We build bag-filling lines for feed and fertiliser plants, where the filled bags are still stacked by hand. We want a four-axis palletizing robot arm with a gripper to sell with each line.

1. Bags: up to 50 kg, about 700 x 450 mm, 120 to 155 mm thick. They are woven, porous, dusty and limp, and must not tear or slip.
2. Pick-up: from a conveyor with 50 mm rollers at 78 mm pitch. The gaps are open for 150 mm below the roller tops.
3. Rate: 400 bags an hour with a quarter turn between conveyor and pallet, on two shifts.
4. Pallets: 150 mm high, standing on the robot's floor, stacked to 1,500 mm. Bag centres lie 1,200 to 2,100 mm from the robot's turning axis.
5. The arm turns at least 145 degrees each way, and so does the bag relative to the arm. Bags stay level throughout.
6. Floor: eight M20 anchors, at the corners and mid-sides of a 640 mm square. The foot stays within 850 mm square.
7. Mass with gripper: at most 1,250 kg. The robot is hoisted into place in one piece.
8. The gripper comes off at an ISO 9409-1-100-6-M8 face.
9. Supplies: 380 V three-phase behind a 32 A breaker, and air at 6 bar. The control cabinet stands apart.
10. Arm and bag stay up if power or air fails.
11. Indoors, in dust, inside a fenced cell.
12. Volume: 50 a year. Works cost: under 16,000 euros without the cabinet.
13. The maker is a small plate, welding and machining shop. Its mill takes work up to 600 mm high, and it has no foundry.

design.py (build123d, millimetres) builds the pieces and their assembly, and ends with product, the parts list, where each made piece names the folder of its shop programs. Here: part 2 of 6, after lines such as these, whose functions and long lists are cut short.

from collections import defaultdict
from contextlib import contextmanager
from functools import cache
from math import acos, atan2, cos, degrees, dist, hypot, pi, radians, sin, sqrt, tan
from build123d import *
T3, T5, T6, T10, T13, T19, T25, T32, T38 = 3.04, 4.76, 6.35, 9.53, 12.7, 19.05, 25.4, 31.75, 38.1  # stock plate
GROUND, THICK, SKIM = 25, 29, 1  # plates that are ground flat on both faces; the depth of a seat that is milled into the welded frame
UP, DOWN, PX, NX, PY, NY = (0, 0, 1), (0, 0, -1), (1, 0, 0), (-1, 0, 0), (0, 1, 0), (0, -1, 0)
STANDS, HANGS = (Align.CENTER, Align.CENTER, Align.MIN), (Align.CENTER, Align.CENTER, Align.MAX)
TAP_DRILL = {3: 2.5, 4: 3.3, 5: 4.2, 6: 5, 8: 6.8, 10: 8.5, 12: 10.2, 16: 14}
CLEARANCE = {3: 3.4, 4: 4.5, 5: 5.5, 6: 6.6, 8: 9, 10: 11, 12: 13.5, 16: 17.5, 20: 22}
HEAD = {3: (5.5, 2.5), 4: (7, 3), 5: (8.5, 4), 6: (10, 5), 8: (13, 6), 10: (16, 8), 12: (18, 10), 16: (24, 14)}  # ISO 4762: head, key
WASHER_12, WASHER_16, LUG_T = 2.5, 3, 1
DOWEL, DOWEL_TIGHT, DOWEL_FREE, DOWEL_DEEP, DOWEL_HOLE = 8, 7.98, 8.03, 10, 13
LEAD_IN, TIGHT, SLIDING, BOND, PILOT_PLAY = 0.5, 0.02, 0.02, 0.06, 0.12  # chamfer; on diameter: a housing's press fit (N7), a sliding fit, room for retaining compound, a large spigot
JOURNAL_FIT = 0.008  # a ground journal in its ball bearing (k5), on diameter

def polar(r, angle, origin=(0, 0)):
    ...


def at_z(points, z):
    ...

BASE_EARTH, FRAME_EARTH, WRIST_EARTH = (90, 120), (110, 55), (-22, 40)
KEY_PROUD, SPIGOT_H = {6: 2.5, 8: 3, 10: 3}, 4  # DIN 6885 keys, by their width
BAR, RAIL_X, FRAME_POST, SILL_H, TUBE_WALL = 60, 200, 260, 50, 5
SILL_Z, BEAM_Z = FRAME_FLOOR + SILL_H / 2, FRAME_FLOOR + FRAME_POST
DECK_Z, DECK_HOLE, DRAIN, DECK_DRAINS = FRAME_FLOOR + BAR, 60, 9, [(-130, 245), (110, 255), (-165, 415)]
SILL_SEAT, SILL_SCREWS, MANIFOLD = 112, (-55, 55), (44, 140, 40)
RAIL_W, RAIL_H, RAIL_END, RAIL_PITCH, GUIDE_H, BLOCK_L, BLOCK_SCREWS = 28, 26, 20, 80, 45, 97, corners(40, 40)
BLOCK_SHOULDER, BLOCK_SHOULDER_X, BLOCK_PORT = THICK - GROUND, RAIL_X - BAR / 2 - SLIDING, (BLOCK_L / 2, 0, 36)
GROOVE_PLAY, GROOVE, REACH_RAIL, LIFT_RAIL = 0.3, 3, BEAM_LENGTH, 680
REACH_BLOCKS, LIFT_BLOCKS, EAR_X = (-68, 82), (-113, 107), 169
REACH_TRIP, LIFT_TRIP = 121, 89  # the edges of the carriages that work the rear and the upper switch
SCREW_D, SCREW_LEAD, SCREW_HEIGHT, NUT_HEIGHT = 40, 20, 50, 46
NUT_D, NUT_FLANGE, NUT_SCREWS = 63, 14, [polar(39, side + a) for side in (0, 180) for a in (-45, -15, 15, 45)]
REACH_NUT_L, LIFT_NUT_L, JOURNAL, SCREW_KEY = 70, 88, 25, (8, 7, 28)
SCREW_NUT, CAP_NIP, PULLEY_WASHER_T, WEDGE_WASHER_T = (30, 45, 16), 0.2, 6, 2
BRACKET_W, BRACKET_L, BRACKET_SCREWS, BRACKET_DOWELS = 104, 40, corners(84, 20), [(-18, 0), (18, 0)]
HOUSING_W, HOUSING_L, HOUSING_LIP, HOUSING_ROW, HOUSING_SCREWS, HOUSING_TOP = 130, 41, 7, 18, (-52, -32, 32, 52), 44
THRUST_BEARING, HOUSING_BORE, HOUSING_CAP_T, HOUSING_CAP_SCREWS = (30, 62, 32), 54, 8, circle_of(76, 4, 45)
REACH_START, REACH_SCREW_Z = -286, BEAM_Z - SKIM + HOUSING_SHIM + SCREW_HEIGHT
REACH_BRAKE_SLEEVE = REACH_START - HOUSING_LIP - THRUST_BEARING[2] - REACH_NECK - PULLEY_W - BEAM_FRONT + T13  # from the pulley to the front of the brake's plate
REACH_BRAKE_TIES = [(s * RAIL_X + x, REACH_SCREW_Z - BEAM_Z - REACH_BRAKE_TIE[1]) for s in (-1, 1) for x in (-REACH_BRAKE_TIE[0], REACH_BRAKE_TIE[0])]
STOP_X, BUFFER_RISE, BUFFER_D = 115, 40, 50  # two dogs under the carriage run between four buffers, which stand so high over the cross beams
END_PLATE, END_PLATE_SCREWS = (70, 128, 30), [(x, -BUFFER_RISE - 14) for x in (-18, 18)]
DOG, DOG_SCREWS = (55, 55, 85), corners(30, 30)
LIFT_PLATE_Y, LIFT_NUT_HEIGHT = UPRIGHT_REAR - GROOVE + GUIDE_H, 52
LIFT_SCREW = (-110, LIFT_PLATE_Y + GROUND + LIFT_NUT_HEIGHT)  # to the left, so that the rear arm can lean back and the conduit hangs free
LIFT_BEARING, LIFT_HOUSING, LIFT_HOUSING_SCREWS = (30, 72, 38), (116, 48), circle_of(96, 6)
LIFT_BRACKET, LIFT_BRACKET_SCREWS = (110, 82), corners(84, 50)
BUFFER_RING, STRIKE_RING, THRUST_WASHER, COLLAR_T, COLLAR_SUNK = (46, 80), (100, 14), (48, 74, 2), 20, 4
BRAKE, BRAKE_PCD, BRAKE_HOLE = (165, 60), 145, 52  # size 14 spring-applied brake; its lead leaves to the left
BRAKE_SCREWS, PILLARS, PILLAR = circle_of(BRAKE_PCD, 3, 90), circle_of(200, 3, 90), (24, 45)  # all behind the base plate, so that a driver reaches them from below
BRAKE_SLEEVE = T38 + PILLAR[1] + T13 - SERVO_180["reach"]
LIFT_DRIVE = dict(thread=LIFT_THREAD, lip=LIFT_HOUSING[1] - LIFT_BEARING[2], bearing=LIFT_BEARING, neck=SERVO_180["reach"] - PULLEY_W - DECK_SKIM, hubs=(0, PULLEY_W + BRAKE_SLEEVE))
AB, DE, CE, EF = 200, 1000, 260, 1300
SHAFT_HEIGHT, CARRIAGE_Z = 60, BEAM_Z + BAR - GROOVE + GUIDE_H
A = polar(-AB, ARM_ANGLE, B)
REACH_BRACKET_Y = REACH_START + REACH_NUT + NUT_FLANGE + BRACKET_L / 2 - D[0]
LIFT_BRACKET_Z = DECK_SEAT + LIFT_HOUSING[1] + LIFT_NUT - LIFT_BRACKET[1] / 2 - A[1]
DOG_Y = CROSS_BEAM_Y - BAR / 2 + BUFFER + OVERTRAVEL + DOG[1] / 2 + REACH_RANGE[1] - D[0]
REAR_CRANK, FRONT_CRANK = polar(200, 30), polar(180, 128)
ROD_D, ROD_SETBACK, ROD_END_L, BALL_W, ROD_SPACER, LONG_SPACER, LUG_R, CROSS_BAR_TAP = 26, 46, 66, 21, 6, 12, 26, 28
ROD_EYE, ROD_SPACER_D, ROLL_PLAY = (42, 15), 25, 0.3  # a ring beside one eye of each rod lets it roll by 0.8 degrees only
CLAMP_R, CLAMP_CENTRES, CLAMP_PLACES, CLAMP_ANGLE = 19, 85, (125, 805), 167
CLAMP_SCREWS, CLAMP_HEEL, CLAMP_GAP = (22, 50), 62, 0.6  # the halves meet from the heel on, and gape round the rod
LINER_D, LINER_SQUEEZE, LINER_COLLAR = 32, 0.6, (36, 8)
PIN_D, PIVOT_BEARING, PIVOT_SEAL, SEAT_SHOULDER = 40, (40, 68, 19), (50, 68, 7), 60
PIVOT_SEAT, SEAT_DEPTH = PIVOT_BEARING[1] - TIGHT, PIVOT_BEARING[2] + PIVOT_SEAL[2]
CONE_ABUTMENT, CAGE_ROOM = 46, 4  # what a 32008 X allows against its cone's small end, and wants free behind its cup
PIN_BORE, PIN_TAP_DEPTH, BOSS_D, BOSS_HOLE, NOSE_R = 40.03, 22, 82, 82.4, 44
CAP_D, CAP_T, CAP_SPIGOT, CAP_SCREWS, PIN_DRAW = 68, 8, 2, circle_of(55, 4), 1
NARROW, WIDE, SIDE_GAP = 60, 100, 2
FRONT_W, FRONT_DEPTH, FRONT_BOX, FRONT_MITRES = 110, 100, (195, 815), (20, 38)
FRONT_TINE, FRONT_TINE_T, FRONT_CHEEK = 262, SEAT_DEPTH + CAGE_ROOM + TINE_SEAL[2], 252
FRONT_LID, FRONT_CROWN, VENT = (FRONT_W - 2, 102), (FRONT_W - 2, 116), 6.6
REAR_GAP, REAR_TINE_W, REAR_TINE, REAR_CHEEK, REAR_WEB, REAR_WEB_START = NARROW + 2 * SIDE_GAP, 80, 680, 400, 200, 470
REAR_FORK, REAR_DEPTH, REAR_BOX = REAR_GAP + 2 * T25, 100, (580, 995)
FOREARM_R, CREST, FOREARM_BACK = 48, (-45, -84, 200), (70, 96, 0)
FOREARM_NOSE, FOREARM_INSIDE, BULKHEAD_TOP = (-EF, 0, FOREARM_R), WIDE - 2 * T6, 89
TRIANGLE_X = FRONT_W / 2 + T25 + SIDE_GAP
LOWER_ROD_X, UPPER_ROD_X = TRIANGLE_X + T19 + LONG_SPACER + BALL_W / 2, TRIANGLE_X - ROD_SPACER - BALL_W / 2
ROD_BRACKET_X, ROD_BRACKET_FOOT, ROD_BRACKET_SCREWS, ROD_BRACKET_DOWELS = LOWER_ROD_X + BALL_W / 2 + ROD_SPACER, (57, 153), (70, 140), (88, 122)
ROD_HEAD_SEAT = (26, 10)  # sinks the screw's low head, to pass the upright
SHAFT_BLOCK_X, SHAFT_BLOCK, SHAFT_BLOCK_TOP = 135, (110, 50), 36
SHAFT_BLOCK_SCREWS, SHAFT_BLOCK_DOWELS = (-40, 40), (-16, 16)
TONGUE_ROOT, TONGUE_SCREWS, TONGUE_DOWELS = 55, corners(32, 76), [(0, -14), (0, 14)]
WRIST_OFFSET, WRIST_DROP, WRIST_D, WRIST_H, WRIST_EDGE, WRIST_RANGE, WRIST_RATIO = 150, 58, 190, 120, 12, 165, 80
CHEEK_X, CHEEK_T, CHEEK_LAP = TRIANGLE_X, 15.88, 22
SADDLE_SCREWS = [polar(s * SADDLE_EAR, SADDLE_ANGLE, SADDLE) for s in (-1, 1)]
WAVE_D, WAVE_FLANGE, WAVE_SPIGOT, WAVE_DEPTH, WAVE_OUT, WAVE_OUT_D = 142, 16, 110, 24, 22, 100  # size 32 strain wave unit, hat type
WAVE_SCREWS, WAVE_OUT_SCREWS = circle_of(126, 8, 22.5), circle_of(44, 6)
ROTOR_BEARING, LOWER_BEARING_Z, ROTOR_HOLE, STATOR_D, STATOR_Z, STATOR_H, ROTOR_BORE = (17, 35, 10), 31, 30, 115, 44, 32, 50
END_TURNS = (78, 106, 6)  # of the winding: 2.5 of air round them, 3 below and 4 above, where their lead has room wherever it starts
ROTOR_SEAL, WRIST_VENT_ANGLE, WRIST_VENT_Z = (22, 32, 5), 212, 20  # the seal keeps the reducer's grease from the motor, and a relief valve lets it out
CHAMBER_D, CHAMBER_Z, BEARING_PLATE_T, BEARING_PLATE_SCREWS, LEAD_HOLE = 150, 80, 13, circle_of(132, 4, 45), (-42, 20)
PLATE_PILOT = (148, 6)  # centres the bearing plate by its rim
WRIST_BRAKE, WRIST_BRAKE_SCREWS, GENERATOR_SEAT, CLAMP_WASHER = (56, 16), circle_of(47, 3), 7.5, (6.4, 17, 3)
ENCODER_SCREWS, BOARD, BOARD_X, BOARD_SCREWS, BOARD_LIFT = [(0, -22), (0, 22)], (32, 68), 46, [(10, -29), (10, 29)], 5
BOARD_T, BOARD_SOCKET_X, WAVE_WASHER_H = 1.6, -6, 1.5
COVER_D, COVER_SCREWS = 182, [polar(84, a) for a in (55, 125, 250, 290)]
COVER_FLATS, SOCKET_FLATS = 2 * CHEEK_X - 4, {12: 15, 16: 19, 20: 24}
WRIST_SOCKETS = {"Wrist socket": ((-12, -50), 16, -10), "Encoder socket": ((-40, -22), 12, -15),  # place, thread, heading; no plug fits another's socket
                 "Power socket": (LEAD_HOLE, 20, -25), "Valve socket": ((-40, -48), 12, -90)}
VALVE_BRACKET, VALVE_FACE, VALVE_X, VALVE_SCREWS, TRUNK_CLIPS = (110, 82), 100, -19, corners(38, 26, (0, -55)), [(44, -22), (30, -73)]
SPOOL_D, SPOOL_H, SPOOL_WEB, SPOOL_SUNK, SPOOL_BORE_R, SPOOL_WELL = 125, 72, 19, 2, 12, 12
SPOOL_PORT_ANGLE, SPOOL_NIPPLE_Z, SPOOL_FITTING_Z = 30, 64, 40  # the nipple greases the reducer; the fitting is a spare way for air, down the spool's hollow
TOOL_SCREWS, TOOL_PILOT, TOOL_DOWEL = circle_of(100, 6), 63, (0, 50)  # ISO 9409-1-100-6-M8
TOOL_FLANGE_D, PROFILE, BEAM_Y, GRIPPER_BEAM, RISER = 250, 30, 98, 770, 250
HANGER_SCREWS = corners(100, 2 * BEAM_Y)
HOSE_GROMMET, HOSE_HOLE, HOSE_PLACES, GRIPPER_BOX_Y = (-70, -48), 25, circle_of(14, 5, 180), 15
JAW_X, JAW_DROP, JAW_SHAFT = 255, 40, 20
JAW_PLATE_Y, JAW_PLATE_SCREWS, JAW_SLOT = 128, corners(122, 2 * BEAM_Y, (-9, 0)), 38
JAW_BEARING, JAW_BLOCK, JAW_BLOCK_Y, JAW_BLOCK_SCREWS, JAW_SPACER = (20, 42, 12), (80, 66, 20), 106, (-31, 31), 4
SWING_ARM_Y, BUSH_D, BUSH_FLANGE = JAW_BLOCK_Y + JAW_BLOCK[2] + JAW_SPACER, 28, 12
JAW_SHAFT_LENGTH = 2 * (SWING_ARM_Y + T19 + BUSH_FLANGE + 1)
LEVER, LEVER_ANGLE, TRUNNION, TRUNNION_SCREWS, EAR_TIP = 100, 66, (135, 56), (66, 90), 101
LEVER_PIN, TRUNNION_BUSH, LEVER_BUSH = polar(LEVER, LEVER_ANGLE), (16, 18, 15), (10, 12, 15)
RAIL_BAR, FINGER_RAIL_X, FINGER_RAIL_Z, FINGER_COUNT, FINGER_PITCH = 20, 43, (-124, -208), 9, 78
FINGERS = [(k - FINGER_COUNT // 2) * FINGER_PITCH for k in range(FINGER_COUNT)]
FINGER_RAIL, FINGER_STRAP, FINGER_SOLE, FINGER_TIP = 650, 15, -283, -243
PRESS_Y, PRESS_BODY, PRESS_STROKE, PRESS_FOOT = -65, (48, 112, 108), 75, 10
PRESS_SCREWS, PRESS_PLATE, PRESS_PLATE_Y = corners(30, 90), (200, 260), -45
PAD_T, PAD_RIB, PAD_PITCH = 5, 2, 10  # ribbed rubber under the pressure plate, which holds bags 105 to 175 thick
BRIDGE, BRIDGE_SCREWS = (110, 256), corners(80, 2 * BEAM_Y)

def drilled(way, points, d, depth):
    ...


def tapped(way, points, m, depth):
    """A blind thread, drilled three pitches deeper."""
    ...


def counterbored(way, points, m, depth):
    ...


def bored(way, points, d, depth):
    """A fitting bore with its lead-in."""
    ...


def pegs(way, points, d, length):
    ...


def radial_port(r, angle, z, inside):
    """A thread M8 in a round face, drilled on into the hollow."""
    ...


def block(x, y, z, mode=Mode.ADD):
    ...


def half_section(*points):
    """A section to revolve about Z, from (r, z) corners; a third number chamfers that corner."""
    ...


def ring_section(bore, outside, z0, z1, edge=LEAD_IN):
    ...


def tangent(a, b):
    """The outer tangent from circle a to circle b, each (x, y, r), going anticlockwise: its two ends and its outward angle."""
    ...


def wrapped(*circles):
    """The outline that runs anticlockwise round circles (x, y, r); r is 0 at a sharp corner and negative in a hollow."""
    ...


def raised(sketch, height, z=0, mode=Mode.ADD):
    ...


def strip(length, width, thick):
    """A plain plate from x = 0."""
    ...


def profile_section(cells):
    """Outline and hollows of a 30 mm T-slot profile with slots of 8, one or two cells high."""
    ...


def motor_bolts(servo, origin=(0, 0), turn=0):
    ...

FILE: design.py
@cache
def make_housing_cap():
    """Its spigot clamps the outer rings before its flange seats."""
    spigot, r, hole = HOUSING_L - HOUSING_LIP - THRUST_BEARING[2] + CAP_NIP, THRUST_BEARING[1] / 2 - 0.03, HOUSING_BORE / 2
    with BuildPart() as cap:
        revolve(half_section((hole, -HOUSING_CAP_T), (HOUSING_TOP, -HOUSING_CAP_T, 0.5), (HOUSING_TOP, 0, 0.5), (r, 0), (r, spigot, 0.5), (hole, spigot)), Axis.Z)
        drilled(UP, at_z(HOUSING_CAP_SCREWS, 0), CLEARANCE[6], HOUSING_CAP_T)
    return cap.part


@cache
def make_end_plate():
    """Carries a buffer of the reach slide, on its origin. Its screws stand high, far from the heel on which it pries."""
    width, height, thick = END_PLATE
    heel = -BUFFER_RISE - BAR
    with BuildPart() as plate:
        block((-width / 2, width / 2), (heel, heel + height), (0, thick))
        drilled(UP, at_z(END_PLATE_SCREWS, thick), CLEARANCE[12], thick)
        drilled(UP, [(0, 0, thick)], 10, thick)
    return plate.part


@cache
def make_stop_dog():
    with BuildPart() as dog:
        Box(*DOG, align=HANGS)
        tapped(UP, at_z(DOG_SCREWS, 0), 12, 22)
    return dog.part


@cache
def make_nut_bracket():
    with BuildPart() as bracket:
        block((-BRACKET_W / 2, BRACKET_W / 2), (-42, NUT_HEIGHT), (-BRACKET_L / 2, BRACKET_L / 2))
        bored(DOWN, [(0, 0, -BRACKET_L / 2)], NUT_D + 0.04, BRACKET_L)
        tapped(DOWN, at_z(NUT_SCREWS, -BRACKET_L / 2), 8, 18)
        tapped(PY, [(x, NUT_HEIGHT, z) for x, z in BRACKET_SCREWS], 10, 20)
        drilled(PY, [(x, NUT_HEIGHT, z) for x, z in BRACKET_DOWELS], DOWEL_TIGHT, DOWEL_HOLE)
    return bracket.part


def sleeve(bore, outside, length, edge=LEAD_IN):
    with BuildPart() as ring:
        revolve(ring_section(bore, outside, 0, length, edge), Axis.Z)
    return ring.part


@cache
def make_pulley_washer():
    return sleeve(CLEARANCE[10], 36, PULLEY_WASHER_T)


@cache
def make_motor_washer():
    return sleeve(CLEARANCE[12], 48, PULLEY_WASHER_T)


@cache
def make_lift_housing():
    """Holds the bearing down on the deck, square to the screw's pull. It floats on its screws until the nut has lined it up."""
    r, height, seat, lip, hole = LIFT_HOUSING[0] / 2, LIFT_HOUSING[1], LIFT_BEARING[1] / 2, -LIFT_DRIVE["lip"], BUFFER_RING[0] / 2
    with BuildPart() as housing:
        revolve(half_section((seat, -height, LEAD_IN), (r, -height, 0.5), (r, 0, 1), (hole, 0), (hole, lip + 2), (DECK_HOLE / 2, lip + 2), (DECK_HOLE / 2, lip), (seat, lip)), Axis.Z)
        tapped(DOWN, at_z(LIFT_HOUSING_SCREWS, -height), 10, 24)
    return housing.part


@cache
def make_lift_bracket():
    """The arm pulls it up against the nut's flange."""
    width, length = LIFT_BRACKET
    with BuildPart() as bracket:
        block((-width / 2, width / 2), (-42, LIFT_NUT_HEIGHT), (-length / 2, length / 2))
        drilled(UP, [(0, 0, length / 2)], BUFFER_RING[0], length)
        bored(UP, [(0, 0, length / 2)], NUT_D + 0.04, LIFT_NUT_L - NUT_FLANGE + 1)
        tapped(UP, at_z(NUT_SCREWS, length / 2), 8, 18)
        tapped(PY, [(x, LIFT_NUT_HEIGHT, z) for x, z in LIFT_BRACKET_SCREWS], 12, 21)
        drilled(PY, [(x, LIFT_NUT_HEIGHT, z) for x, z in BRACKET_DOWELS], DOWEL_TIGHT, DOWEL_HOLE)
    return bracket.part


@cache
def make_strike_ring():
    """Sinks the heads of the lift nut's screws, and seats the upper buffer."""
    outside, thick = STRIKE_RING
    with BuildPart() as ring:
        revolve(ring_section(BUFFER_RING[0], outside, 0, thick), Axis.Z)
        counterbored(UP, at_z(NUT_SCREWS, thick), 8, thick)
    return ring.part


@cache
def make_stop_collar():
    """Caps the lift screw, so that the nut can't leave its thread."""
    r, pilot, hole = BUFFER_RING[1] / 2, SCREW_D / 2 + 0.05, CLEARANCE[16] / 2
    with BuildPart() as collar:
        revolve(half_section((pilot, -COLLAR_SUNK, LEAD_IN), (r, -COLLAR_SUNK, 0.5), (r, COLLAR_T - COLLAR_SUNK, 1), (hole, COLLAR_T - COLLAR_SUNK), (hole, 0), (pilot, 0)), Axis.Z)
    return collar.part


@cache
def make_brake_plate():
    with BuildPart() as plate:
        raised(wrapped((0, 0, BRAKE[0] / 2), *[(*p, 16) for p in PILLARS]), T13)
        drilled(UP, [(0, 0, T13)], BRAKE_HOLE, T13)
        drilled(UP, at_z(PILLARS, T13), CLEARANCE[10], T13)
        drilled(UP, at_z(BRAKE_SCREWS, T13), 8, T13)
    return plate.part


@cache
def make_brake_pillar():
    return sleeve(CLEARANCE[10], *PILLAR)


@cache
def make_brake_sleeve():
    return sleeve(JOURNAL + 0.1, 36, BRAKE_SLEEVE)


@cache
def make_reach_brake_plate():
    """Spans the front ends of the side beams, and stays below their rails. Y points down."""
    r, end, low = BRAKE[0] / 2, RAIL_X + BAR / 2, REACH_SCREW_Z - BEAM_Z
    with BuildPart() as plate:
        raised(wrapped((0, 0, r), (end, low - 28, 0), (end, low, 0), (0, 0, r), (-end, low, 0), (-end, low - 28, 0)), T13)
        drilled(UP, [(0, 0, T13)], BRAKE_HOLE, T13)
        drilled(UP, at_z(REACH_BRAKE_TIES, T13), CLEARANCE[10], T13)
        drilled(UP, at_z(BRAKE_SCREWS, T13), 8, T13)
    return plate.part


@cache
def make_reach_brake_sleeve():
    return sleeve(JOURNAL + 0.1, 36, REACH_BRAKE_SLEEVE)


# ---------------------------------------------------------------- Carriages

def guide_screws(blocks):
    return [(s * RAIL_X + x, at + y) for s in (-1, 1) for at in blocks for x, y in BLOCK_SCREWS]


def shifted(points, x, y):
    return [(p[0] + x, p[1] + y) for p in points]


def shaft_block_holes(ys):
    return [(s * (SHAFT_BLOCK_X + SHAFT_BLOCK[1] / 2), y) for s in (-1, 1) for y in ys]


def rod_bracket_holes(ys):
    return [(ROD_BRACKET_X + T19 / 2, y) for y in ys]


def dog_screws():
    return [p for s in (-1, 1) for p in shifted(DOG_SCREWS, s * STOP_X, DOG_Y)]


def carriage_outline(blocks, notch_y, notches, recess):
    """Covers the four guide blocks. At one edge a notch lets the rear arm pass: right and left, its width and a shoulder or an ear, if it has one. At the other a recess clears the drive."""
    half, start, end, sides = RAIL_X + BAR / 2, blocks[0] - BLOCK_L / 2, blocks[1] + BLOCK_L / 2, []
    for notch_x, shoulder in notches:
        if not shoulder:
            step = [(notch_x, end, 0)]
        elif shoulder < end:
            step = [(EAR_X, end, 0), (EAR_X - 4, shoulder + 4, -4), (notch_x, shoulder, 0)]
        else:
            step = [(EAR_X - 2, end + 4, -4), (EAR_X - 6, shoulder, 0), (notch_x, shoulder, 0)]
        sides.append([(recess[0] - 8, recess[1] - 8, -8), (recess[0], start, 0), (half, start, 0), (half, end, 0), *step, (notch_x - 15, notch_y + 15, -15)])
    return wrapped(*sides[0], *[(-x, y, r) for x, y, r in sides[1][::-1]])


@cache
def make_reach_carriage():
    with BuildPart() as carriage:
        raised(carriage_outline(REACH_BLOCKS, 75, ((100, ROD_BRACKET_FOOT[1] + 2), (100, REACH_TRIP)), (130, -55)), THICK, -BLOCK_SHOULDER)
        with Locations(*[(s * (BLOCK_SHOULDER_X + BAR), 0) for s in (-1, 1)]):
            Box(2 * BAR, REACH_RAIL, BLOCK_SHOULDER, align=HANGS, mode=Mode.SUBTRACT)
        counterbored(UP, at_z(guide_screws(REACH_BLOCKS), GROUND), 8, GROUND)
        counterbored(UP, at_z(shifted(BRACKET_SCREWS, 0, REACH_BRACKET_Y), GROUND), 10, THICK)
        counterbored(UP, at_z(dog_screws(), GROUND), 12, THICK)
        drilled(UP, at_z(shifted(BRACKET_DOWELS, 0, REACH_BRACKET_Y) + shaft_block_holes(SHAFT_BLOCK_DOWELS) + rod_bracket_holes(ROD_BRACKET_DOWELS), GROUND), DOWEL_FREE, THICK)
        drilled(UP, at_z(shaft_block_holes(SHAFT_BLOCK_SCREWS), GROUND), 12, THICK)
        counterbored(DOWN, at_z(rod_bracket_holes(ROD_BRACKET_SCREWS), -BLOCK_SHOULDER), 10, THICK)
    return carriage.part


@cache
def make_lift_carriage():
    """Seen from the front; z = 0 is the rear face. The notch is wider on the right, for the conduit."""
    with BuildPart() as carriage:
        raised(carriage_outline(LIFT_BLOCKS, 62, ((EAR_X, None), (80, LIFT_TRIP)), (145, -111)), GROUND)
        counterbored(DOWN, at_z(guide_screws(LIFT_BLOCKS), 0), 8, GROUND)
        counterbored(UP, at_z(shifted(LIFT_BRACKET_SCREWS, LIFT_SCREW[0], LIFT_BRACKET_Z), GROUND), 12, GROUND)
        drilled(UP, at_z(shifted(BRACKET_DOWELS, LIFT_SCREW[0], LIFT_BRACKET_Z) + TONGUE_DOWELS, GROUND), DOWEL_FREE, GROUND)
        counterbored(DOWN, at_z(TONGUE_SCREWS, 0), 12, GROUND)
    return carriage.part


@cache
def make_shaft_block():
    length, thick = SHAFT_BLOCK
    with BuildPart() as shaft_block:
        block((-length / 2, length / 2), (-SHAFT_HEIGHT, SHAFT_BLOCK_TOP), (0, thick))
        pin_eye((0, 0), thick)
        drilled(NY, [(x, -SHAFT_HEIGHT, thick / 2) for x in SHAFT_BLOCK_SCREWS], CLEARANCE[12], SHAFT_HEIGHT + SHAFT_BLOCK_TOP)
        drilled(NY, [(x, -SHAFT_HEIGHT, thick / 2) for x in SHAFT_BLOCK_DOWELS], DOWEL_TIGHT, DOWEL_HOLE)
    return shaft_block.part


@cache
def make_rod_bracket(to_mill=0):
    """to_mill: stock on the foot as it is cut, which is then milled square to the faces."""
    front, rear = ROD_BRACKET_FOOT
    with BuildPart() as bracket:
        raised(wrapped((front, -SHAFT_HEIGHT, 0), (rear, -SHAFT_HEIGHT, 0), (*REAR_CRANK, LUG_R), (front + 20, -10, 20)), T19)
        if to_mill:
            block(ROD_BRACKET_FOOT, (-SHAFT_HEIGHT - to_mill, -SHAFT_HEIGHT), (0, T19))
        drilled(UP, [(*REAR_CRANK, T19)], 16.03, T19)
        drilled(UP, [(*REAR_CRANK, T19)], *ROD_HEAD_SEAT)
        tapped(NY, [(x, -SHAFT_HEIGHT, T19 / 2) for x in ROD_BRACKET_SCREWS], 10, 20)
        drilled(NY, [(x, -SHAFT_HEIGHT, T19 / 2) for x in ROD_BRACKET_DOWELS], DOWEL_TIGHT, DOWEL_HOLE)
    return bracket.part


# ---------------------------------------------------------------- Linkage: X along the link, Z along its pins

def pin_eye(centre, thick, through=False):
    """The bore for a pin, and the threads for its cap."""
    bored(UP, [(*centre, thick)], PIN_BORE, thick)
    screws = at_z(shifted(CAP_SCREWS, *centre), thick)
    drilled(UP, screws, 5, thick) if through else tapped(UP, screws, 5, 10)


def bearing_seats(centre, width):
    drilled(UP, [(*centre, width / 2)], SEAT_SHOULDER, width)
    bored(UP, [(*centre, width / 2)], PIVOT_SEAT, SEAT_DEPTH)
    bored(DOWN, [(*centre, -width / 2)], PIVOT_SEAT, SEAT_DEPTH)


def tine_outline(length, width):
    return wrapped((0, 0, width / 2), (length, -width / 2, 0), (length, width / 2, 0))


@cache
def make_tongue():
    length = LIFT_PLATE_Y - A[0]
    with BuildPart() as tongue:
        raised(wrapped((0, 0, NOSE_R), (length, -TONGUE_ROOT, 0), (length, TONGUE_ROOT, 0)), NARROW, -NARROW / 2)
        bearing_seats((0, 0), NARROW)
        tapped(PX, [(length, y, z) for z, y in TONGUE_SCREWS], 12, 23)
        drilled(PX, [(length, y, z) for z, y in TONGUE_DOWELS], DOWEL_TIGHT, DOWEL_HOLE)
    return tongue.part


@cache
def make_short_link():
    with BuildPart() as link:
        raised(wrapped((0, 0, NOSE_R), (CE, 0, NOSE_R)), NARROW, -NARROW / 2)
        for x in (0, CE):
            bearing_seats((x, 0), NARROW)
    return link.part


def front_box_ends(y):
    """The box is mitred at both ends, so that the short link and the forearm can fold in."""
    return [x - y * tan(radians(mitre)) for x, mitre in zip(FRONT_BOX, FRONT_MITRES)]


def front_wall_ends(side):
    """A wall is cut square, and stays within the mitres."""
    ends = [front_box_ends(side * y) for y in (FRONT_DEPTH / 2, FRONT_DEPTH / 2 - T6)]
    return max(e[0] for e in ends), min(e[1] for e in ends)


def front_wall(side):
    start, end = front_wall_ends(side)
    return strip(end - start, FRONT_W - 2 * T6, T6)


@cache
def make_front_arm_side():
    half = FRONT_DEPTH / 2
    with BuildPart() as side:
        with BuildSketch():
            Polygon(*[(x, -half) for x in front_box_ends(-half)], *[(x, half) for x in front_box_ends(half)[::-1]], align=None)
        extrude(amount=T6)
    return side.part


@cache
def make_front_arm_face():
    return front_wall(1)


@cache
def make_front_arm_back():
    return front_wall(-1)


def vented_lid(width, depth):
    with BuildPart() as lid:
        with BuildSketch():
            RectangleRounded(depth, width, 4)
            Circle(VENT / 2, mode=Mode.SUBTRACT)
        extrude(amount=T6)
    return lid.part


@cache
def make_front_arm_lid():
    return vented_lid(*FRONT_LID)


@cache
def make_front_arm_crown():
    return vented_lid(*FRONT_CROWN)


@cache
def make_front_arm_tine():
    with BuildPart() as tine:
        raised(tine_outline(FRONT_TINE, FRONT_DEPTH), FRONT_TINE_T)
        drilled(UP, [(0, 0, FRONT_TINE_T)], SEAT_SHOULDER, FRONT_TINE_T)
        bored(UP, [(0, 0, FRONT_TINE_T)], PIVOT_SEAT, SEAT_DEPTH)
    return tine.part


@cache
def make_front_arm_cheek():
    with BuildPart() as cheek:
        raised(tine_outline(FRONT_CHEEK, FRONT_DEPTH), T25)
        pin_eye((0, 0), T25)
    return cheek.part


@cache
def make_rear_arm_side():
    return strip(REAR_BOX[1] - REAR_BOX[0], REAR_DEPTH, T5)


@cache
def make_rear_arm_wall():
    return strip(REAR_BOX[1] - REAR_BOX[0], REAR_FORK, T5)


@cache
def make_rear_arm_web():
    return strip(REAR_WEB, REAR_GAP, T6)


@cache
def make_rear_arm_tine():
    with BuildPart() as tine:
        raised(tine_outline(REAR_TINE, REAR_TINE_W), T25)
        for x in (0, AB):
            pin_eye((x, 0), T25)
    return tine.part


@cache
def make_rear_arm_cheek():
    with BuildPart() as cheek:
        raised(tine_outline(REAR_CHEEK, REAR_TINE_W), T25)
        pin_eye((0, 0), T25)
    return cheek.part


@cache
def make_forearm_side():
    with BuildPart() as side:
        raised(wrapped(FOREARM_NOSE, (FOREARM_BACK[0], -FOREARM_R, 0), FOREARM_BACK, CREST), T6)
        drilled(UP, [(0, 0, T6), (-EF, 0, T6)], BOSS_HOLE, T6)
    return side.part


@cache
def make_forearm_top():
    """One strip, rolled over the crest."""
    (back, rise, back_out), (fall, nose, nose_out) = tangent(FOREARM_BACK, CREST), tangent(CREST, FOREARM_NOSE)
    under = [polar(-T6, out, p) for p, out in ((nose, nose_out), (fall, nose_out), (rise, back_out), (back, back_out))]
    with BuildPart() as top:
        with BuildSketch(Plane.XY.offset(-FOREARM_INSIDE / 2)):
            with BuildLine():
                RadiusArc(fall, rise, CREST[2])
                Polyline(fall, nose, *under[:2])
                RadiusArc(under[1], under[2], CREST[2] - T6)
                Polyline(*under[2:], back, rise)
            make_face()
        extrude(amount=FOREARM_INSIDE)
    return top.part


@cache
def make_forearm_bottom():
    with BuildPart() as bottom:
        block((-EF, FOREARM_BACK[0]), (-FOREARM_INSIDE / 2, FOREARM_INSIDE / 2), (0, T6))
    return bottom.part


@cache
def make_forearm_bulkhead():
    with BuildPart() as bulkhead:
        block((T6 - FOREARM_R, BULKHEAD_TOP), (-FOREARM_INSIDE / 2, FOREARM_INSIDE / 2), (0, T25))
    return bulkhead.part


@cache
def make_forearm_tail():
    with BuildPart() as tail:
        raised(wrapped((FOREARM_BACK[0], -38, 0), (CE, 0, NOSE_R), (FOREARM_BACK[0], 80, 0)), NARROW, -NARROW / 2)
        bearing_seats((CE, 0), NARROW)
    return tail.part


def boss(width):
    with BuildPart() as hub:
        revolve(half_section((0, -width / 2), (BOSS_D / 2, -width / 2, 0.5), (BOSS_D / 2, width / 2, 0.5), (0, width / 2)), Axis.Z)
        bearing_seats((0, 0), width)
    return hub.part


@cache
def make_forearm_boss():
    return boss(WIDE)


@cache
def make_triangle_hub():
    return boss(NARROW)


@cache
def make_triangle():
    with BuildPart() as triangle:
        raised(wrapped((0, 0, 54), (*REAR_CRANK, LUG_R), (*FRONT_CRANK, LUG_R)), T19)
        raised(wrapped((12, 76, 10), (82, 80, 9), (-42, 104, 9)), T19, mode=Mode.SUBTRACT)
        drilled(UP, [(0, 0, T19)], BOSS_HOLE, T19)
        drilled(UP, at_z([REAR_CRANK, FRONT_CRANK], T19), 16, T19)
    return triangle.part


def rod(centres):
    """Thick tube, tapped at both ends for the rod ends."""
    length = centres - 2 * ROD_SETBACK
    with BuildPart() as tube:
        Cylinder(ROD_D / 2, length, align=STANDS)
        drilled(UP, [(0, 0, length)], TAP_DRILL[16], length)
        drilled(UP, [(0, 0, length)], 16, 30)
        drilled(DOWN, [(0, 0, 0)], 16, 30)
    return tube.part


@cache
def make_lower_rod():
    return rod(DE)


@cache
def make_upper_rod():
    return rod(EF)


@cache
def make_rod_spacer():
    return sleeve(16.2, ROD_SPACER_D, ROD_SPACER, 0.3)


@cache
def make_roll_stop():
    """It rides on the spacer and fills the gap to the rod end's eye, which can then swing but not tilt."""
    return sleeve(ROD_SPACER_D + 0.3, ROD_EYE[0], ROD_SPACER + (BALL_W - ROD_EYE[1]) / 2 - ROLL_PLAY, 0.3)


@cache
def make_long_rod_spacer():
    """Holds the lower rod so far off the triangle that its conduit clamp passes."""
    with BuildPart() as spacer_ring:
        revolve(half_section((8.1, 0, 0.3), (16, 0, 0.3), (16, LONG_SPACER / 2), (11, LONG_SPACER), (8.1, LONG_SPACER, 0.3)), Axis.Z)
    return spacer_ring.part


@cache
def make_cross_bar():
    length = CHEEK_X + UPPER_ROD_X - BALL_W / 2
    with BuildPart() as bar:
        revolve(half_section((0, 0), (24, 0, 1), (24, length - 12), (11, length - 4), (11, length), (0, length)), Axis.Z)
        tapped(DOWN, [(0, 0, 0)], 16, CROSS_BAR_TAP)
        tapped(UP, [(0, 0, length)], 16, CROSS_BAR_TAP)
    return bar.part


def clamp_half():
    """The +Y half of a clamp round the rod, on Z, and the conduit's liner."""
    raised(wrapped((0, 0, CLAMP_R), (CLAMP_CENTRES, 0, CLAMP_R)), T19)
    end = CLAMP_CENTRES + 2 * CLAMP_R
    raised(wrapped((-CLAMP_R, CLAMP_GAP, 0), (-CLAMP_R, -2 * CLAMP_R, 0), (end, -2 * CLAMP_R, 0), (end, 0, 0), (CLAMP_HEEL, 0, 0)), T19, mode=Mode.SUBTRACT)
    drilled(UP, [(0, 0, T19)], ROD_D, T19)
    drilled(UP, [(CLAMP_CENTRES, 0, T19)], LINER_D - LINER_SQUEEZE, T19)


def clamp_screws(y):
    return [(x, y, T19 / 2) for x in CLAMP_SCREWS]


@cache
def make_conduit_clamp():
    with BuildPart() as clamp:
        clamp_half()
        drilled(PY, clamp_screws(CLAMP_R), 6, CLAMP_R)
    return clamp.part


@cache
def make_clamp_cap():
    with BuildPart() as cap:
        clamp_half()
        counterbored(PY, clamp_screws(CLAMP_R), 6, CLAMP_R)
    return cap.part


def pin(span):
    """Ground shaft between two caps that lie span apart."""
    length = span - 2 * CAP_SPIGOT - PIN_DRAW
    with BuildPart() as shaft:
        revolve(half_section((0, 0), (PIN_D / 2, 0, 1), (PIN_D / 2, length, 1), (0, length)), Axis.Z)
        tapped(DOWN, [(0, 0, 0)], 10, PIN_TAP_DEPTH)
        tapped(UP, [(0, 0, length)], 10, PIN_TAP_DEPTH)
    return shaft.part


REAR_PIN, ELBOW_PIN = (REAR_GAP / 2 + T25,) * 2, (FRONT_W / 2 + T25, TRIANGLE_X + NARROW + SIDE_GAP)  # faces under the two caps
WRIST_PIN, SHOULDER_PIN = (CHEEK_X + CHEEK_T,) * 2, (SHAFT_BLOCK_X + SHAFT_BLOCK[1],) * 2


@cache
def make_rear_arm_pin():
    return pin(sum(REAR_PIN))


@cache
def make_elbow_pin():
    return pin(sum(ELBOW_PIN))


@cache
def make_wrist_pin():
    return pin(sum(WRIST_PIN))


@cache
def make_shoulder_shaft():
    return pin(sum(SHOULDER_PIN))

def pin_cap(screws):
    spigot, hole = PIN_D / 2 - 0.05, CLEARANCE[10] / 2
    with BuildPart() as cap:
        revolve(half_section((hole, -CAP_SPIGOT), (spigot, -CAP_SPIGOT, 0.5), (spigot, 0), (CAP_D / 2, 0), (CAP_D / 2, CAP_T, 1), (hole, CAP_T)), Axis.Z)
        if screws:
            drilled(UP, at_z(screws, CAP_T), CLEARANCE[5], CAP_T)
    return cap.part


@cache
def make_lock_cap():
    return pin_cap(CAP_SCREWS)


@cache
def make_end_cap():
    return pin_cap([])


# Each spacer is turned 0.8 too long (to_fit, on each end) and ground to its own joint; they are drawn as fitted to bearings and forks of nominal width.
# An inner or link spacer is ground to 0.03 under the gap between its cones, which lies from 0.1 under to 0.75 over nominal. It then carries the caps' 20 kN, and the rollers only their preload.
# The outer ones are ground to fill the welded fork within 0.05.
def spacer(length, to_fit, outside=PIVOT_SEAL[0]):
    with BuildPart() as ring:
        revolve(ring_section(PIN_D + 0.1, outside, -to_fit, length + to_fit, LEAD_IN + to_fit), Axis.Z)
    return ring.part


@cache
def make_narrow_inner_spacer(to_fit=0):
    return spacer(NARROW - 2 * SEAT_DEPTH, to_fit, CONE_ABUTMENT)


@cache
def make_wide_inner_spacer(to_fit=0):
    return spacer(WIDE - 2 * SEAT_DEPTH, to_fit, CONE_ABUTMENT)


@cache
def make_narrow_spacer(to_fit=0):
    return spacer(PIVOT_SEAL[2] + SIDE_GAP, to_fit)


@cache
def make_elbow_spacer(to_fit=0):
    return spacer(PIVOT_SEAL[2] + (FRONT_W - WIDE) / 2, to_fit)


@cache
def make_wrist_spacer(to_fit=0):
    return spacer(PIVOT_SEAL[2] + CHEEK_X - WIDE / 2, to_fit)


@cache
def make_link_spacer(to_fit=0):
    """Its nose passes under the cage of the tine's bearing."""
    length = PIVOT_SEAL[2] + (FRONT_W - NARROW) / 2 + FRONT_TINE_T - SEAT_DEPTH
    bore, r, nose, step, edge = PIN_D / 2 + 0.05, PIVOT_SEAL[0] / 2, CONE_ABUTMENT / 2, length - CAGE_ROOM, LEAD_IN + to_fit
    with BuildPart() as ring:
        revolve(half_section((bore, -to_fit, edge), (r, -to_fit, edge), (r, step, LEAD_IN), (nose, step), (nose, length + to_fit, edge), (bore, length + to_fit, edge)), Axis.Z)
    return ring.part


@cache
def make_shoulder_spacer(to_fit=0):
    return spacer(PIVOT_SEAL[2] + SHAFT_BLOCK_X - FRONT_W / 2 - FRONT_TINE_T, to_fit)


# ---------------------------------------------------------------- Wrist

@cache
def make_wrist_body(to_bore=0):
    """to_bore: stock that stays on the four seats and the reducer's face until the cheeks are welded on."""
    r, chamber, floor, lead = WRIST_D / 2, CHAMBER_D / 2, LOWER_BEARING_Z + ROTOR_BEARING[2], LEAD_IN + to_bore
    pilot, seat, stator, rim = [d / 2 - to_bore for d in (WAVE_SPIGOT, ROTOR_BEARING[1] + SLIDING, STATOR_D + BOND, PLATE_PILOT[0])]
    ledge, stack, step, seal = STATOR_D / 2 - 2, STATOR_Z + END_TURNS[2], CHAMBER_Z + PLATE_PILOT[1], WAVE_DEPTH + ROTOR_SEAL[2]
    with BuildPart() as housing:
        revolve(half_section((pilot, 0, lead), (r, 0), (r, WRIST_H, 1), (chamber, WRIST_H, LEAD_IN), (chamber, step), (rim, step, lead), (rim, CHAMBER_Z), (stator, CHAMBER_Z, lead),
                             (stator, stack), (ledge, stack), (ledge, floor), (seat, floor, lead), (seat, LOWER_BEARING_Z), (ROTOR_HOLE / 2, LOWER_BEARING_Z),
                             (ROTOR_HOLE / 2, seal), (ROTOR_SEAL[1] / 2, seal), (ROTOR_SEAL[1] / 2, WAVE_DEPTH, LEAD_IN), (pilot, WAVE_DEPTH)), Axis.Z)
        fillet(housing.edges().group_by(Axis.Z)[0].sort_by(SortBy.RADIUS)[-1], WRIST_EDGE)
        if to_bore:
            revolve(half_section((pilot + lead + to_bore, -to_bore), (r - WRIST_EDGE, -to_bore), (r - WRIST_EDGE, 0), (pilot + lead, 0)), Axis.Z)
        for side in ((CHEEK_X, r), (-r, -CHEEK_X)):
            block(side, (-CHEEK_LAP, r), (-to_bore, WRIST_H), Mode.SUBTRACT)
        tapped(DOWN, at_z(WAVE_SCREWS, 0), 6, 13)
        tapped(UP, at_z(BEARING_PLATE_SCREWS, CHAMBER_Z), 5, 10)
        tapped(UP, at_z(COVER_SCREWS, WRIST_H), 5, 12)
        radial_port(r, WRIST_VENT_ANGLE, WRIST_VENT_Z, pilot)
    return housing.part


@cache
def make_wrist_cheek():
    front = -WRIST_OFFSET - CHEEK_LAP
    with BuildPart() as cheek:
        raised(wrapped((front, -WRIST_DROP, 0), (-70, 60 - WRIST_DROP, 60), (0, 0, FOREARM_R), (*FRONT_CRANK, LUG_R), (front, WRIST_H - WRIST_DROP, 0)), CHEEK_T)
        pin_eye((0, 0), CHEEK_T, through=True)
        drilled(UP, [(*FRONT_CRANK, CHEEK_T)], 16.5, CHEEK_T)
        drilled(UP, at_z(SADDLE_SCREWS, CHEEK_T), 5, CHEEK_T)
    return cheek.part


ROTOR_STUB, ROTOR_FLAT, ROTOR_TAP, ROTOR_ENDS, ENCODER_BORE, TAIL_FLAT = 14, 6, 15, (8, 116), 10, 4
ROTOR_SHOULDERS = (LOWER_BEARING_Z + 1, CHAMBER_Z + ROTOR_BEARING[2] + 1)


@cache
def make_rotor_shaft(to_grind=0):
    """A screw in its stub draws the wave generator against the lower bearing. Flats drive the generator and the brake."""
    journal, seat, stub, tail = (ROTOR_BEARING[0] + JOURNAL_FIT) / 2 + to_grind, (ROTOR_BORE - BOND) / 2, ROTOR_STUB / 2 - 0.01, (ENCODER_BORE - BOND) / 2
    (bottom, top), (low, high), lower = ROTOR_ENDS, ROTOR_SHOULDERS, LOWER_BEARING_Z + ROTOR_BEARING[2]
    with BuildPart() as shaft:
        revolve(half_section((0, bottom), (stub, bottom, 0.5), (stub, low), (journal, low, 0.5), (journal, lower), (11, lower), (11, STATOR_Z - 1),
                             (seat + 3, STATOR_Z - 1), (seat + 3, STATOR_Z + 3), (seat, STATOR_Z + 3), (seat, CHAMBER_Z - 5, 0.5), (11, CHAMBER_Z - 5), (11, CHAMBER_Z),
                             (journal, CHAMBER_Z), (journal, high, 0.5), (tail, high), (tail, top, 0.5), (0, top)), Axis.Z)
        block((ROTOR_FLAT, ROTOR_STUB), (-ROTOR_STUB, ROTOR_STUB), (bottom, low - 0.5), Mode.SUBTRACT)
        block((TAIL_FLAT, ROTOR_STUB), (-ROTOR_STUB, ROTOR_STUB), (high + 1, top), Mode.SUBTRACT)
        tapped(DOWN, [(0, 0, bottom)], 6, ROTOR_TAP)
    return shaft.part


@cache
def make_bearing_plate():
    r, rim, seat, top = (PLATE_PILOT[0] - BOND) / 2, PLATE_PILOT[1], (ROTOR_BEARING[1] + SLIDING) / 2, BEARING_PLATE_T
    depth = ROTOR_BEARING[2] + WAVE_WASHER_H
    with BuildPart() as plate:
        revolve(half_section((seat, 0, LEAD_IN), (r, 0, LEAD_IN), (r, rim), (r - 0.5, rim), (r - 0.5, top, 0.5), (14, top), (14, depth), (seat, depth)), Axis.Z)
        drilled(UP, at_z(BEARING_PLATE_SCREWS, top), CLEARANCE[5], top)
        drilled(UP, [(*LEAD_HOLE, top)], 12, top + 3)
        drilled(UP, at_z(WRIST_BRAKE_SCREWS, top), 3, top + 3)
        tapped(UP, at_z(shifted(BOARD_SCREWS, BOARD_X, 0), top), 3, 8)
        tapped(UP, [(*WRIST_EARTH, top)], 4, 8)
    return plate.part


@cache
def make_wrist_cover():
    with BuildPart() as cover:
        with BuildSketch():
            Circle(COVER_D / 2)
            Rectangle(COVER_FLATS, COVER_D, mode=Mode.INTERSECT)
        extrude(amount=T3)
        drilled(UP, at_z(COVER_SCREWS, T3), CLEARANCE[5], T3)
        for spot, thread, _ in WRIST_SOCKETS.values():
            drilled(UP, [(*spot, T3)], thread + 0.3, T3)
    return cover.part


@cache
def make_valve_board():
    with BuildPart() as board:
        Box(*BOARD, BOARD_T, align=STANDS)
        drilled(UP, at_z(BOARD_SCREWS, BOARD_T), 3.2, BOARD_T)
    return board.part


BRACKET_LEG, BRACKET_BEND = 28, 3


def valve_screws():
    return [(VALVE_X + x, -VALVE_FACE, z) for x, z in VALVE_SCREWS]


@cache
def make_valve_bracket():
    """An angle that lies on the cover's two front screws and hangs in front of the body."""
    width, drop = VALVE_BRACKET
    with BuildPart() as bracket:
        block((-width / 2, width / 2), (-VALVE_FACE, BRACKET_LEG - VALVE_FACE), (0, T3))
        block((-width / 2, width / 2), (-VALVE_FACE, T3 - VALVE_FACE), (-drop, T3))
        for y, z, r in ((-VALVE_FACE, T3, BRACKET_BEND + T3), (T3 - VALVE_FACE, 0, BRACKET_BEND)):
            fillet(bracket.edges().filter_by(Axis.X).sort_by_distance((0, y, z))[0], r)
        drilled(UP, at_z(COVER_SCREWS[2:], T3), CLEARANCE[5], T3)
        drilled(NY, valve_screws(), 3, T3)
        drilled(NY, [(x, -VALVE_FACE, z) for x, z in TRUNK_CLIPS], 4, T3)
    return bracket.part


@cache
def make_spool():
    """Its web is closed: the nipple feeds a well under the reducer's hollow."""
    r, pilot, hub = SPOOL_D / 2, TOOL_PILOT / 2, WAVE_OUT_D / 2
    seat = SPOOL_H - SPOOL_SUNK
    web, well = seat - SPOOL_WEB, seat - SPOOL_WELL
    with BuildPart() as spool:
        revolve(half_section((pilot, 0, LEAD_IN), (r, 0, 1), (r, SPOOL_H, 1), (hub, SPOOL_H, LEAD_IN), (hub, seat), (SPOOL_BORE_R, seat), (SPOOL_BORE_R, well), (0, well), (0, web), (pilot, web)), Axis.Z)
        drilled(UP, at_z(WAVE_OUT_SCREWS, SPOOL_H), CLEARANCE[8], SPOOL_H - web)
        tapped(DOWN, at_z(TOOL_SCREWS, 0), 8, 16)
        drilled(DOWN, [(*TOOL_DOWEL, 0)], DOWEL_TIGHT, DOWEL_HOLE)
        radial_port(r, SPOOL_PORT_ANGLE, SPOOL_NIPPLE_Z, SPOOL_BORE_R)
        radial_port(r, SPOOL_PORT_ANGLE, SPOOL_FITTING_Z, pilot)
    return spool.part


# ---------------------------------------------------------------- Gripper

@cache
def make_tool_flange():
    r, pilot = TOOL_FLANGE_D / 2, TOOL_PILOT / 2 - 0.02
    with BuildPart() as flange:
        revolve(half_section((20, -T13), (r, -T13, 0.5), (r, 0, 1), (pilot, 0), (pilot, 4, LEAD_IN), (20, 4)), Axis.Z)
        drilled(UP, at_z(TOOL_SCREWS + HANGER_SCREWS, 0), CLEARANCE[8], T13)
        drilled(UP, [(*TOOL_DOWEL, 0)], DOWEL_FREE, T13)
        drilled(UP, [(*HOSE_GROMMET, 0)], HOSE_HOLE, T13)
    return flange.part


def slotted_profile(cells, length, cross_holes=()):
    outline, hollows = profile_section(cells)
    with BuildPart() as bar:
        with BuildSketch(Plane.YZ):
            Polygon(*outline, align=None)
            for hollow in hollows:
                Polygon(*hollow, align=None, mode=Mode.SUBTRACT)
        extrude(amount=length / 2, both=True)
        if cross_holes:
            drilled(UP, [(x, 0, PROFILE / 2) for x in cross_holes], CLEARANCE[8], PROFILE)
    return bar.part


@cache
def make_gripper_beam():
    return slotted_profile(2, GRIPPER_BEAM)


@cache
def make_riser():
    return slotted_profile(1, RISER, {x for x, _ in HANGER_SCREWS})


def jaw_block_screws():
    return [(x, s * (JAW_BLOCK_Y + JAW_BLOCK[2] / 2)) for s in (-1, 1) for x in JAW_BLOCK_SCREWS]


def trunnion_screws():
    return [(x, s * (JAW_SLOT + T19 / 2)) for s in (-1, 1) for x in TRUNNION_SCREWS]


@cache
def make_jaw_plate():
    """Two ears reach out to carry the cylinder; the lever swings in the slot between them."""
    side = [(-100, -JAW_PLATE_Y, 0), (70, -JAW_PLATE_Y, 0), (EAR_TIP, -66, 0), (EAR_TIP, 2 - JAW_SLOT, 0), (-62, 18 - JAW_SLOT, -10)]
    with BuildPart() as plate:
        raised(wrapped(*side, *[(x, -y, r) for x, y, r in side[::-1]]), T13)
        drilled(UP, at_z(JAW_PLATE_SCREWS, T13), CLEARANCE[8], T13)
        counterbored(UP, at_z(jaw_block_screws(), T13), 6, T13)
        drilled(UP, at_z(trunnion_screws(), T13), CLEARANCE[8], T13)
    return plate.part


@cache
def make_jaw_bearing_block():
    width, height, thick = JAW_BLOCK
    with BuildPart() as bearing_block:
        block((-width / 2, width / 2), (JAW_DROP - height, JAW_DROP), (0, thick))
        drilled(UP, [(0, 0, thick)], 36, thick)
        bored(UP, [(0, 0, thick)], JAW_BEARING[1] - TIGHT, JAW_BEARING[2])
        tapped(PY, [(x, JAW_DROP, thick / 2) for x in JAW_BLOCK_SCREWS], 6, 16)
    return bearing_block.part


@cache
def make_trunnion_block():
    """Its foot lies under an ear of the jaw plate, and its eye rises past the ear's tip."""
    heel, sole, hollow = TRUNNION_SCREWS[0] - 10, JAW_DROP - 22, 7
    with BuildPart() as trunnion:
        raised(wrapped((heel, JAW_DROP, 0), (heel, sole, 0), (EAR_TIP + 10, sole, 0), (*TRUNNION, 17), (EAR_TIP + 2, JAW_DROP + hollow, -hollow)), T19, -T19 / 2)
        drilled(UP, [(*TRUNNION, T19 / 2)], TRUNNION_BUSH[1] - TIGHT, T19)
        tapped(PY, [(x, JAW_DROP, 0) for x in TRUNNION_SCREWS], 8, 14)
    return trunnion.part


@cache
def make_jaw_shaft():
    r, half = (JAW_SHAFT - SLIDING) / 2, JAW_SHAFT_LENGTH / 2
    with BuildPart() as shaft:
        revolve(half_section((0, -half), (r, -half, 1), (r, half, 1), (0, half)), Axis.Z)
    return shaft.part


@cache
def make_jaw_spacer():
    return sleeve(JAW_SHAFT + 0.1, 26, JAW_SPACER, 0.3)


SWING_ARM_LEG = (30, 20)  # its width at the upper and at the lower finger rail


@cache
def make_swing_arm():
    inner, (upper, lower) = FINGER_RAIL_X, FINGER_RAIL_Z
    wide, slim, foot = inner + SWING_ARM_LEG[0], inner + SWING_ARM_LEG[1], lower - RAIL_BAR / 2 - 2
    with BuildPart() as arm:
        raised(wrapped((0, 0, 29), (inner - 32, -68, -32), (inner, foot, 0), (slim, foot, 0), (slim + 10, upper - 32, -10), (wide, upper - 16, 0), (wide - 8, -18, 8), (30, 14, 10)), T19, -T19 / 2)
        bored(UP, [(0, 0, T19 / 2)], BUSH_D, T19)
        drilled(PX, [(wide, z, 0) for z in FINGER_RAIL_Z], CLEARANCE[8], SWING_ARM_LEG[0])
    return arm.part


@cache
def make_jaw_lever():
    with BuildPart() as lever:
        raised(wrapped((0, 0, 26), (LEVER, 0, 12)), T19, -T19 / 2)
        bored(UP, [(0, 0, T19 / 2)], BUSH_D, T19)
        drilled(UP, [(LEVER, 0, T19 / 2)], LEVER_BUSH[1] - TIGHT, T19)
    return lever.part


@cache
def make_finger_rail():
    with BuildPart() as rail:
        Box(FINGER_RAIL, RAIL_BAR, RAIL_BAR, align=STANDS)
        drilled(UP, [(x, 0, RAIL_BAR) for x in FINGERS], 6, RAIL_BAR)
        drilled(UP, [(s * (SWING_ARM_Y + T19 / 2), 0, RAIL_BAR) for s in (-1, 1)], 8, RAIL_BAR)
    return rail.part


@cache
def make_finger():
    """A strap inside the two rails, a heel under the lower one, and a tapered tine."""
    seat, (upper, lower) = FINGER_RAIL_X - RAIL_BAR, FINGER_RAIL_Z
    inner, top, heel = seat - FINGER_STRAP, upper + 17, lower - RAIL_BAR / 2 - 1.5
    with BuildPart() as finger:
        raised(wrapped((inner, top, 0), (inner - 16, FINGER_SOLE + 34, -16), (FINGER_TIP + 5, FINGER_SOLE + 5, 5), (FINGER_RAIL_X - 28, FINGER_SOLE + 26, 26),
                       (FINGER_RAIL_X - 2, heel, 0), (seat, heel, 0), (seat, top, 0)), T19, -T19 / 2)
        drilled(PX, [(seat, z, 0) for z in FINGER_RAIL_Z], CLEARANCE[6], FINGER_STRAP)
    return finger.part


@cache
def make_press_bridge():
    with BuildPart() as bridge:
        Box(*BRIDGE, T13, align=STANDS)
        drilled(UP, at_z(BRIDGE_SCREWS, T13), CLEARANCE[8], T13)
        counterbored(UP, at_z(shifted(PRESS_SCREWS, 0, PRESS_Y), T13), 6, T13)
        drilled(UP, [(0, GRIPPER_BOX_Y + y, T13) for y in SILL_SCREWS], 5, T13)
    return bridge.part


def press_outline():
    with BuildSketch() as outline:
        with Locations((0, PRESS_PLATE_Y)):
            RectangleRounded(*PRESS_PLATE, 30)
    return outline.sketch


@cache
def make_pressure_plate():
    with BuildPart() as plate:
        raised(press_outline(), T6)
        drilled(UP, at_z(PRESS_SCREWS, T6), CLEARANCE[6], T6)
    return plate.part


@cache
def make_press_pad():
    """Cut from ribbed matting, which is bought; the ribs run across the way that a bag could slide out."""
    with BuildPart() as pad:
        raised(press_outline(), PAD_T, -PAD_T)
        with Locations((0, PRESS_PLATE_Y, -PAD_T)), GridLocations(0, PAD_PITCH, 1, PRESS_PLATE[1] // PAD_PITCH - 1):
            Box(PRESS_PLATE[0], PAD_PITCH / 2, PAD_RIB, align=STANDS, mode=Mode.SUBTRACT)
        drilled(UP, at_z(PRESS_SCREWS, 0), 12, PAD_T)
    return pad.part


# ---------------------------------------------------------------- Bought parts, to their outside sizes

def hexagon(flats):
    with BuildSketch() as outline:
        RegularPolygon(flats / 2, 6, major_radius=False)
    return outline.sketch


def shank(m, length):
    tip = min(0.12 * m, 0.6)
    return (0, -length), (m / 2, -length, tip), (m / 2, 0)


@cache
def make_cap_screw(m, length):
    head, key = HEAD[m]
    with BuildPart() as screw:
        revolve(half_section(*shank(m, length), (head / 2, 0), (head / 2, m, 0.06 * m), (0, m)), Axis.Z)
        raised(hexagon(key), 0.55 * m, 0.45 * m, Mode.SUBTRACT)
    return screw.part


@cache
def make_rod_end_screw():
    with BuildPart() as screw:
        revolve(half_section(*shank(16, 55), (12, 0), (12, 9, 1), (0, 9)), Axis.Z)
        raised(hexagon(12), 5.5, 3.5, Mode.SUBTRACT)
    return screw.part


@cache
def make_button_screw(m, length):
    with BuildPart() as screw:
        revolve(half_section(*shank(m, length), (0.875 * m, 0), (0.875 * m, 0.08 * m), (0.7 * m, 0.35 * m), (0.4 * m, 0.55 * m), (0, 0.55 * m)), Axis.Z)
        raised(hexagon(m * 2 / 3), 0.35 * m, 0.2 * m, Mode.SUBTRACT)
    return screw.part


@cache
def make_hex_bolt(m, length):
    with BuildPart() as bolt:
        revolve(half_section(*shank(m, length), (0, 0)), Axis.Z)
        raised(hexagon(1.5 * m), 0.625 * m)
    return bolt.part


@cache
def make_set_screw(m, length):
    with BuildPart() as screw:
        revolve(half_section(*shank(m, length), (0, 0)), Axis.Z)
        raised(hexagon(m / 2), 0.5 * m, -0.5 * m, Mode.SUBTRACT)
    return screw.part


def hex_nut(m, height):
    with BuildPart() as nut:
        raised(hexagon(1.5 * m), height)
        drilled(UP, [(0, 0, height)], m, height)
    return nut.part


@cache
def make_nut_m12():
    return hex_nut(12, 10.8)


@cache
def make_nut_m16():
    return hex_nut(16, 14.8)


@cache
def make_lock_nut_m16():
    return hex_nut(16, 8)


def plain_ring(bore, outside, length):
    with BuildPart() as ring:
        Cylinder(outside / 2, length, align=STANDS)
        Cylinder(bore / 2, length, align=STANDS, mode=Mode.SUBTRACT)
    return ring.part


@cache
def make_washer_m12():
    return plain_ring(13, 24, WASHER_12)


@cache
def make_washer_m16():
    return plain_ring(17, 30, WASHER_16)


@cache
def make_wedge_washer():
    return plain_ring(10.7, 16.6, WEDGE_WASHER_T)


@cache
def make_wave_washer():
    return plain_ring(29, ROTOR_BEARING[1] - 0.5, WAVE_WASHER_H)  # a wavy ring, 3 high when free


@cache
def make_clamp_washer():
    return plain_ring(*CLAMP_WASHER)


def lug_mouth(m):
    return 2.5 * m, 0, 0.4 * m


@cache
def make_earth_lug(m):
    """The wire leaves along +X."""
    with BuildPart() as lug:
        raised(wrapped((0, 0, m), (1.6 * m, 0, 0.4 * m)), LUG_T)
        pegs(NX, [lug_mouth(m)], 0.8 * m - 0.1, m)
        drilled(UP, [(0, 0, LUG_T)], m + 0.3, LUG_T)
    return lug.part


@cache
def make_grease_nipple():
    with BuildPart() as nipple:
        revolve(half_section(*shank(8, 8), (2, 0), (2, 7), (3.25, 8), (2, 11), (0, 11)), Axis.Z)
        raised(hexagon(9), 3)
    return nipple.part


@cache
def make_block_nipple():
    """Its head points along +X."""
    with BuildPart() as nipple:
        revolve(half_section(*shank(6, 5), (0, 0)), Axis.Z)
        Box(9, 9, 13, align=STANDS)
        pegs(PX, [(0, 0, 9)], 4, 13)
        pegs(PX, [(9, 0, 9)], 6.5, 3)
    return nipple.part


@cache
def make_relief_valve():
    with BuildPart() as valve:
        revolve(half_section(*shank(8, 8), (3, 0), (3, 8, 0.5), (0, 8)), Axis.Z)
        raised(hexagon(11), 5)
        drilled(UP, [(0, 0, 8)], 4, 16)  # its sprung poppet is left out
    return valve.part


@cache
def make_drain_plug():
    with BuildPart() as plug:
        revolve(half_section(*shank(12, 12), (8.5, 0), (8.5, 4, 0.5), (0, 4)), Axis.Z)
        raised(hexagon(6), 7, -3, Mode.SUBTRACT)
    return plug.part


@cache
def make_washer_m8():
    return plain_ring(8.4, 16, 1.6)


@cache
def make_dowel():
    with BuildPart() as dowel:
        revolve(half_section((0, 0), (DOWEL / 2, 0, 0.8), (DOWEL / 2, 2 * DOWEL_DEEP, 0.8), (0, 2 * DOWEL_DEEP)), Axis.Z)
    return dowel.part


def race(size):
    return size[0] + 0.32 * (size[1] - size[0])


@cache
def make_inner_ring(size):  # the balls, which hold the two rings together, are left out
    return sleeve(size[0], race(size), size[2], 0.4)


@cache
def make_outer_ring(size):
    return sleeve(race(size) + 0.1, size[1], size[2], 0.4)


@cache
def make_pivot_cone():
    bore, _, width = PIVOT_BEARING
    with BuildPart() as cone:
        revolve(half_section((bore / 2, 0, 0.6), (26, 0), (31, width), (bore / 2, width, 0.6)), Axis.Z)
    return cone.part


@cache
def make_pivot_cup():
    _, outside, width = PIVOT_BEARING
    with BuildPart() as cup:
        revolve(half_section((26.05, 0), (outside / 2, 0, 0.6), (outside / 2, width, 0.3), (31.05, width)), Axis.Z)
    return cup.part


@cache
def make_lip_seal(size):
    bore, outside, width = size
    with BuildPart() as seal:
        revolve(half_section((outside / 2 - 2, 0), (outside / 2, 0), (outside / 2, width), (bore / 2 + 1, width), (bore / 2, 3), (bore / 2, 2), (bore / 2 + 2.5, 2),
                             (bore / 2 + 2.5, width - 2), (outside / 2 - 2, width - 2)), Axis.Z)
    return seal.part


def servo_plugs(servo):
    """Where the power and the encoder cable leave the motor, along +X."""
    return [(servo["flange"] / 2 + 30, 0, 75 - servo["length"]), (servo["flange"] / 2 + 18, 0, 22 - servo["length"])]


def servo_stator(servo):
    """Flange face at z = 0, the shaft toward +Z; brake and encoder are in its tail."""
    size, plate, length, shaft = servo["flange"], servo["plate"], servo["length"], servo["shaft"]
    with BuildPart() as motor:
        for side, corner, top, bottom in ((size, 0.05, 0, -plate), (size - 4, 0.275, -plate, 45 - length)):
            with BuildSketch(Plane.XY.offset(bottom)):
                chamfer(Rectangle(side, side).vertices(), corner * size)
            extrude(amount=top - bottom)
        pegs(UP, [(0, 0, -length)], size - 24, 45)
        pegs(UP, [(0, 0, 0)], servo["spigot"] - 0.02, SPIGOT_H)
        for plug, d in zip(servo_plugs(servo), (34, 22)):
            pegs(NX, [plug], d, 40)
        drilled(UP, at_z(motor_bolts(servo), 0), CLEARANCE[servo["bolt"]], plate)
        revolve(half_section(*servo_core(servo, 0.05), (shaft / 2 + 0.05, SPIGOT_H), (0, SPIGOT_H)), Axis.Z, mode=Mode.SUBTRACT)
    return motor.part


def servo_core(servo, play):
    r, shaft, bottom = 0.28 * servo["flange"] + play, servo["shaft"] / 2 + play, 100 - servo["length"] - play
    return (0, bottom), (r, bottom), (r, play - 30), (shaft, play - 30)
